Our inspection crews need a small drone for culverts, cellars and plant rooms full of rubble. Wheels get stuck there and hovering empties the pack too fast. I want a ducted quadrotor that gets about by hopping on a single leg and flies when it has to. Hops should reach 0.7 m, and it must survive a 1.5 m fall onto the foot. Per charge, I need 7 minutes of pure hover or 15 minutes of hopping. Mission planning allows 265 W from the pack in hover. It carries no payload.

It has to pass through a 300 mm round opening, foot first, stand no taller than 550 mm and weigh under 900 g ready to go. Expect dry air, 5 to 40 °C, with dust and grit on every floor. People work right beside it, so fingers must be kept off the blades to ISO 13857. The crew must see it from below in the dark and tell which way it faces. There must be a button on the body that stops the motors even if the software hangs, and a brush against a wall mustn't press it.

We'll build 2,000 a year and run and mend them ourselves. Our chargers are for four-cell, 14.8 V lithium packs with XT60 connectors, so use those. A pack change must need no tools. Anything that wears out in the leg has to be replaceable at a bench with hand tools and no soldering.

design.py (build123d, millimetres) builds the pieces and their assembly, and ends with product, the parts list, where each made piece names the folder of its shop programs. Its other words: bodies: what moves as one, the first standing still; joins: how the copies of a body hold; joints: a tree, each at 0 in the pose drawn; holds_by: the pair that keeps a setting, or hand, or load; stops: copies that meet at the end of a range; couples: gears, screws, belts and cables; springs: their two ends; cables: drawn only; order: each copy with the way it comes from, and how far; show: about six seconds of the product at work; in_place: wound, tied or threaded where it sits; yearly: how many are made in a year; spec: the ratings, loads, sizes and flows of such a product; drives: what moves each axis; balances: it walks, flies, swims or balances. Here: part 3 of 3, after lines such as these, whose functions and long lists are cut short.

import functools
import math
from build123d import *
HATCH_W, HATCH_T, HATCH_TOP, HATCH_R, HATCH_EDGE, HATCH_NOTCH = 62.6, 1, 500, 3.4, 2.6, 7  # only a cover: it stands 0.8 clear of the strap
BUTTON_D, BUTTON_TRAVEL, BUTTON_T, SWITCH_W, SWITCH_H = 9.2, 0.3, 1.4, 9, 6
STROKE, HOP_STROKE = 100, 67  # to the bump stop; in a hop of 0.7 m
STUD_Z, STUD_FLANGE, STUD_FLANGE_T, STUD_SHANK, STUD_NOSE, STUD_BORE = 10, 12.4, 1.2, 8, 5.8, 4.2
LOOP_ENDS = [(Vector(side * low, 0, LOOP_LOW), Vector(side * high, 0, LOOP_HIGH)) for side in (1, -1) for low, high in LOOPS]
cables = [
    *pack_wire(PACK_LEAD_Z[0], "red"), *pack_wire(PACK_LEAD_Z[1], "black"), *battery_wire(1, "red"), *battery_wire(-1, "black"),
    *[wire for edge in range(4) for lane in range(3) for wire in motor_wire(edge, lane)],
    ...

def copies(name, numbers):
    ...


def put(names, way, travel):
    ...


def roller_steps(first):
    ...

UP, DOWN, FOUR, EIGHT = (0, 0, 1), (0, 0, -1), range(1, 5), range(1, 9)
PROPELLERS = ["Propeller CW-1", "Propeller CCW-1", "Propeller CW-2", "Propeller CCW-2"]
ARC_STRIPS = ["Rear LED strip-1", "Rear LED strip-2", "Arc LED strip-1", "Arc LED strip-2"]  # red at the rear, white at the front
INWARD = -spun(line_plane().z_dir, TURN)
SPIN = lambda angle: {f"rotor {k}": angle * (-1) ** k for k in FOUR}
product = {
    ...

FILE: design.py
    # The leg has 0.03 of play a side, so only the rollers that it leans on turn with it
    "couples": [{"follows": f"roller {k}", "drive": "leg", "between": [f"Roller outer ring-{k}", "Leg-1"], "friction": True} for k in EIGHT],
    # Together the loops pull 26 N as fitted and 214 N at the bump stop, and store 12 J. A hop of 0.7 m takes 67 of the stroke and a fall of 1 m 81;
    # the bump stop gives 10 more, enough for a fall of 1.5 m at up to 900 g; a test must show that the load keeps to 450 N.
    "springs": [{"copy": f"Spring loop-{k}", "from": ["body", low], "to": ["leg", high]} for k, (low, high) in enumerate(LOOP_ENDS, 1)],
    "drives": [{"joint": f"rotor {k}", "by": [f"Motor stator-{k}", f"Motor rotor-{k}"], "rated": 0.028, "peak": 0.043, "speed": 31000 * 6} for k in FOUR],
    "balances": True,
    "cables": cables,
    "order": [
        {"group": "lower guide", "steps": [{"put": ["Lower carrier-1"]}, *roller_steps(1), put(["Rail-1", "Rail-2"], UP, 20), put(copies("Rail screw", (1, 2)), DOWN, 50)]},
        {"group": "upper guide", "steps": [{"put": ["Upper carrier-1"]}, *roller_steps(5), put(["Stop washer-2"], UP, 15), put(["Stop washer-1"], UP, 15)]},
        {"group": "rod", "steps": [{"put": ["Leg-1"]}, put(["Top hook-1"], UP, 10), put(["Hook screw-1"], UP, 25)]},
        {"group": "flight unit", "steps": [{"put": ["Flight board-1"]}, put(copies("Board grommet", FOUR), UP, 10), put(copies("Grommet sleeve", FOUR), UP, 10)]},
        {"group": "bulkhead", "steps": [{"put": ["Bulkhead-1"]}, put(["Bump stop-1"], DOWN, 20)]},
        {"group": "leg unit", "steps": [
            {"put": ["@lower guide"]}, put(copies("Rail spacer", (1, 2)), UP, 155), put(["@upper guide"], UP, 150), put(copies("Upper rail spacer", (1, 2)), UP, 130), put(["@rod"], UP, 425),
            *[{"put": [loop], "in_place": "opened"} for loop in copies("Spring loop", FOUR)],  # the loops are stretched on by hand
            put(["@bulkhead"], UP, 25), put(copies("Rail screw", (3, 4)), UP, 25)]},
        *[{"group": f"grille {k}", "steps": [{"put": [f"Arc light guide-{k}"]}, put([ARC_STRIPS[k - 1]], UP, 40), put([f"Grille-{k}"], UP, 40)]} for k in FOUR],
        {"group": "stem light", "steps": [{"put": ["Stem light guide-1"]}, put(["Stem LED strip-1"], INWARD, 10)]},
        {"group": "shell", "steps": [
            {"put": ["Lower shell-1"]}, put(copies("Shell insert", FOUR), UP, 35), {"put": ["@stem light"], "path": [INWARD * 6, (0, 0, 260)]}, put(["Stem contact plate-1"], UP, 40)]},
        {"group": "nose", "steps": [{"put": ["Nose-1"]}, put(["Wiper washer-1"], UP, 15), put(["Wiper-1"], UP, 15)]},
        {"group": "bay", "steps": [{"put": ["Cradle-1"]}, put(["Battery pad-1"], UP, 20)]},
        {"group": "deck", "steps": [{"put": ["Top shell-1"]}, put(["Power button-1"], UP, 25)]},
        {"put": ["Frame-1"]},
        *[put([f"Motor stator-{k}", f"Motor rotor-{k}"], UP, 35) for k in FOUR],
        put(copies("Motor screw", range(1, 17)), DOWN, 25), put(copies("Motor cap", FOUR), DOWN, 25),
        put(["Switch body-1", "Switch plunger-1"], UP, 30), put(["Receiver-1", "Range sensor-1", "Stem connector-1"], DOWN, 25),
        put(["@leg unit"], DOWN, 40), put(copies("Bulkhead screw", FOUR), UP, 40), put(["Battery plug-1"], UP, 30), put(copies("Plug screw", (1, 2)), UP, 25),

        # The motor and battery wires are soldered before the flight board covers their pads; all leads are plugged into it from above, before the cradle goes on.
        put(["Motor board-1"], UP, 45), put(copies("Board spacer", FOUR), UP, 40), put(["@flight unit"], UP, 35), put(copies("Board screw", FOUR), UP, 45),
        put(copies("Duct liner", FOUR), DOWN, 440), *[put([f"@grille {k}"], DOWN, 440) for k in FOUR], put(copies("Grille screw", EIGHT), UP, 35),
        put(["@shell"], DOWN, 465), put(copies("Shell screw", FOUR), UP, 40), put(["@nose"], DOWN, 210), put(["Nose screw-1"], (0, 1, 0), 15),
        # The open strap is laid under the cradle before that is screwed on, and is closed over the pack at the end.
        put(["@bay"], UP, 30), put(copies("Cradle screw", FOUR), UP, 40),
        put(["Foot socket-1"], DOWN, 25), put(["Foot stud-1"], DOWN, 20), put(["Foot screw-1"], DOWN, 30), put(["Ball foot-1"], DOWN, 15),
        put(PROPELLERS, UP, 25), put(copies("Propeller screw", EIGHT), UP, 25),
        put(["@deck"], UP, 30), put(copies("Top guard", FOUR), UP, 10), put(copies("Guard screw", range(1, 13)), UP, 15),
        put(["Battery-1"], UP, 40), {"put": ["Battery strap-1"], "in_place": "tied"}, put(["Battery socket-1"], UP, 15), put(["Hatch-1"], UP, 25),
    ],
    "show": [
        {"move": {"button": BUTTON_TRAVEL}, "seconds": 0.2},
        {"light": True, "seconds": 0.2},
        {"move": {"button": 0, **SPIN(720)}, "seconds": 1, "steady": True},
        *[step for hop in range(3) for step in (
            {"move": {"leg": HOP_STROKE, **SPIN(900 + 1260 * hop)}, "seconds": 0.4},
            {"move": {"leg": 0, **SPIN(1260 + 1260 * hop)}, "seconds": 0.4},
            {"move": SPIN(1980 + 1260 * hop), "seconds": 0.8, "steady": True})],
    ],
    "spec": {"grams": 700, "volts": 14.8, "watts": 265, "size": [220, 220, HATCH_TOP],
             "loads": [{"on": "Ball foot-1", "newtons": 450, "way": UP, "at": [0, 0, 0]},  # a fall of 1.5 m
                       {"on": "Foot stud-1", "newtons": 230, "way": DOWN, "at": [0, 0, STUD_Z]}]},  # the snatch of lift-off
}
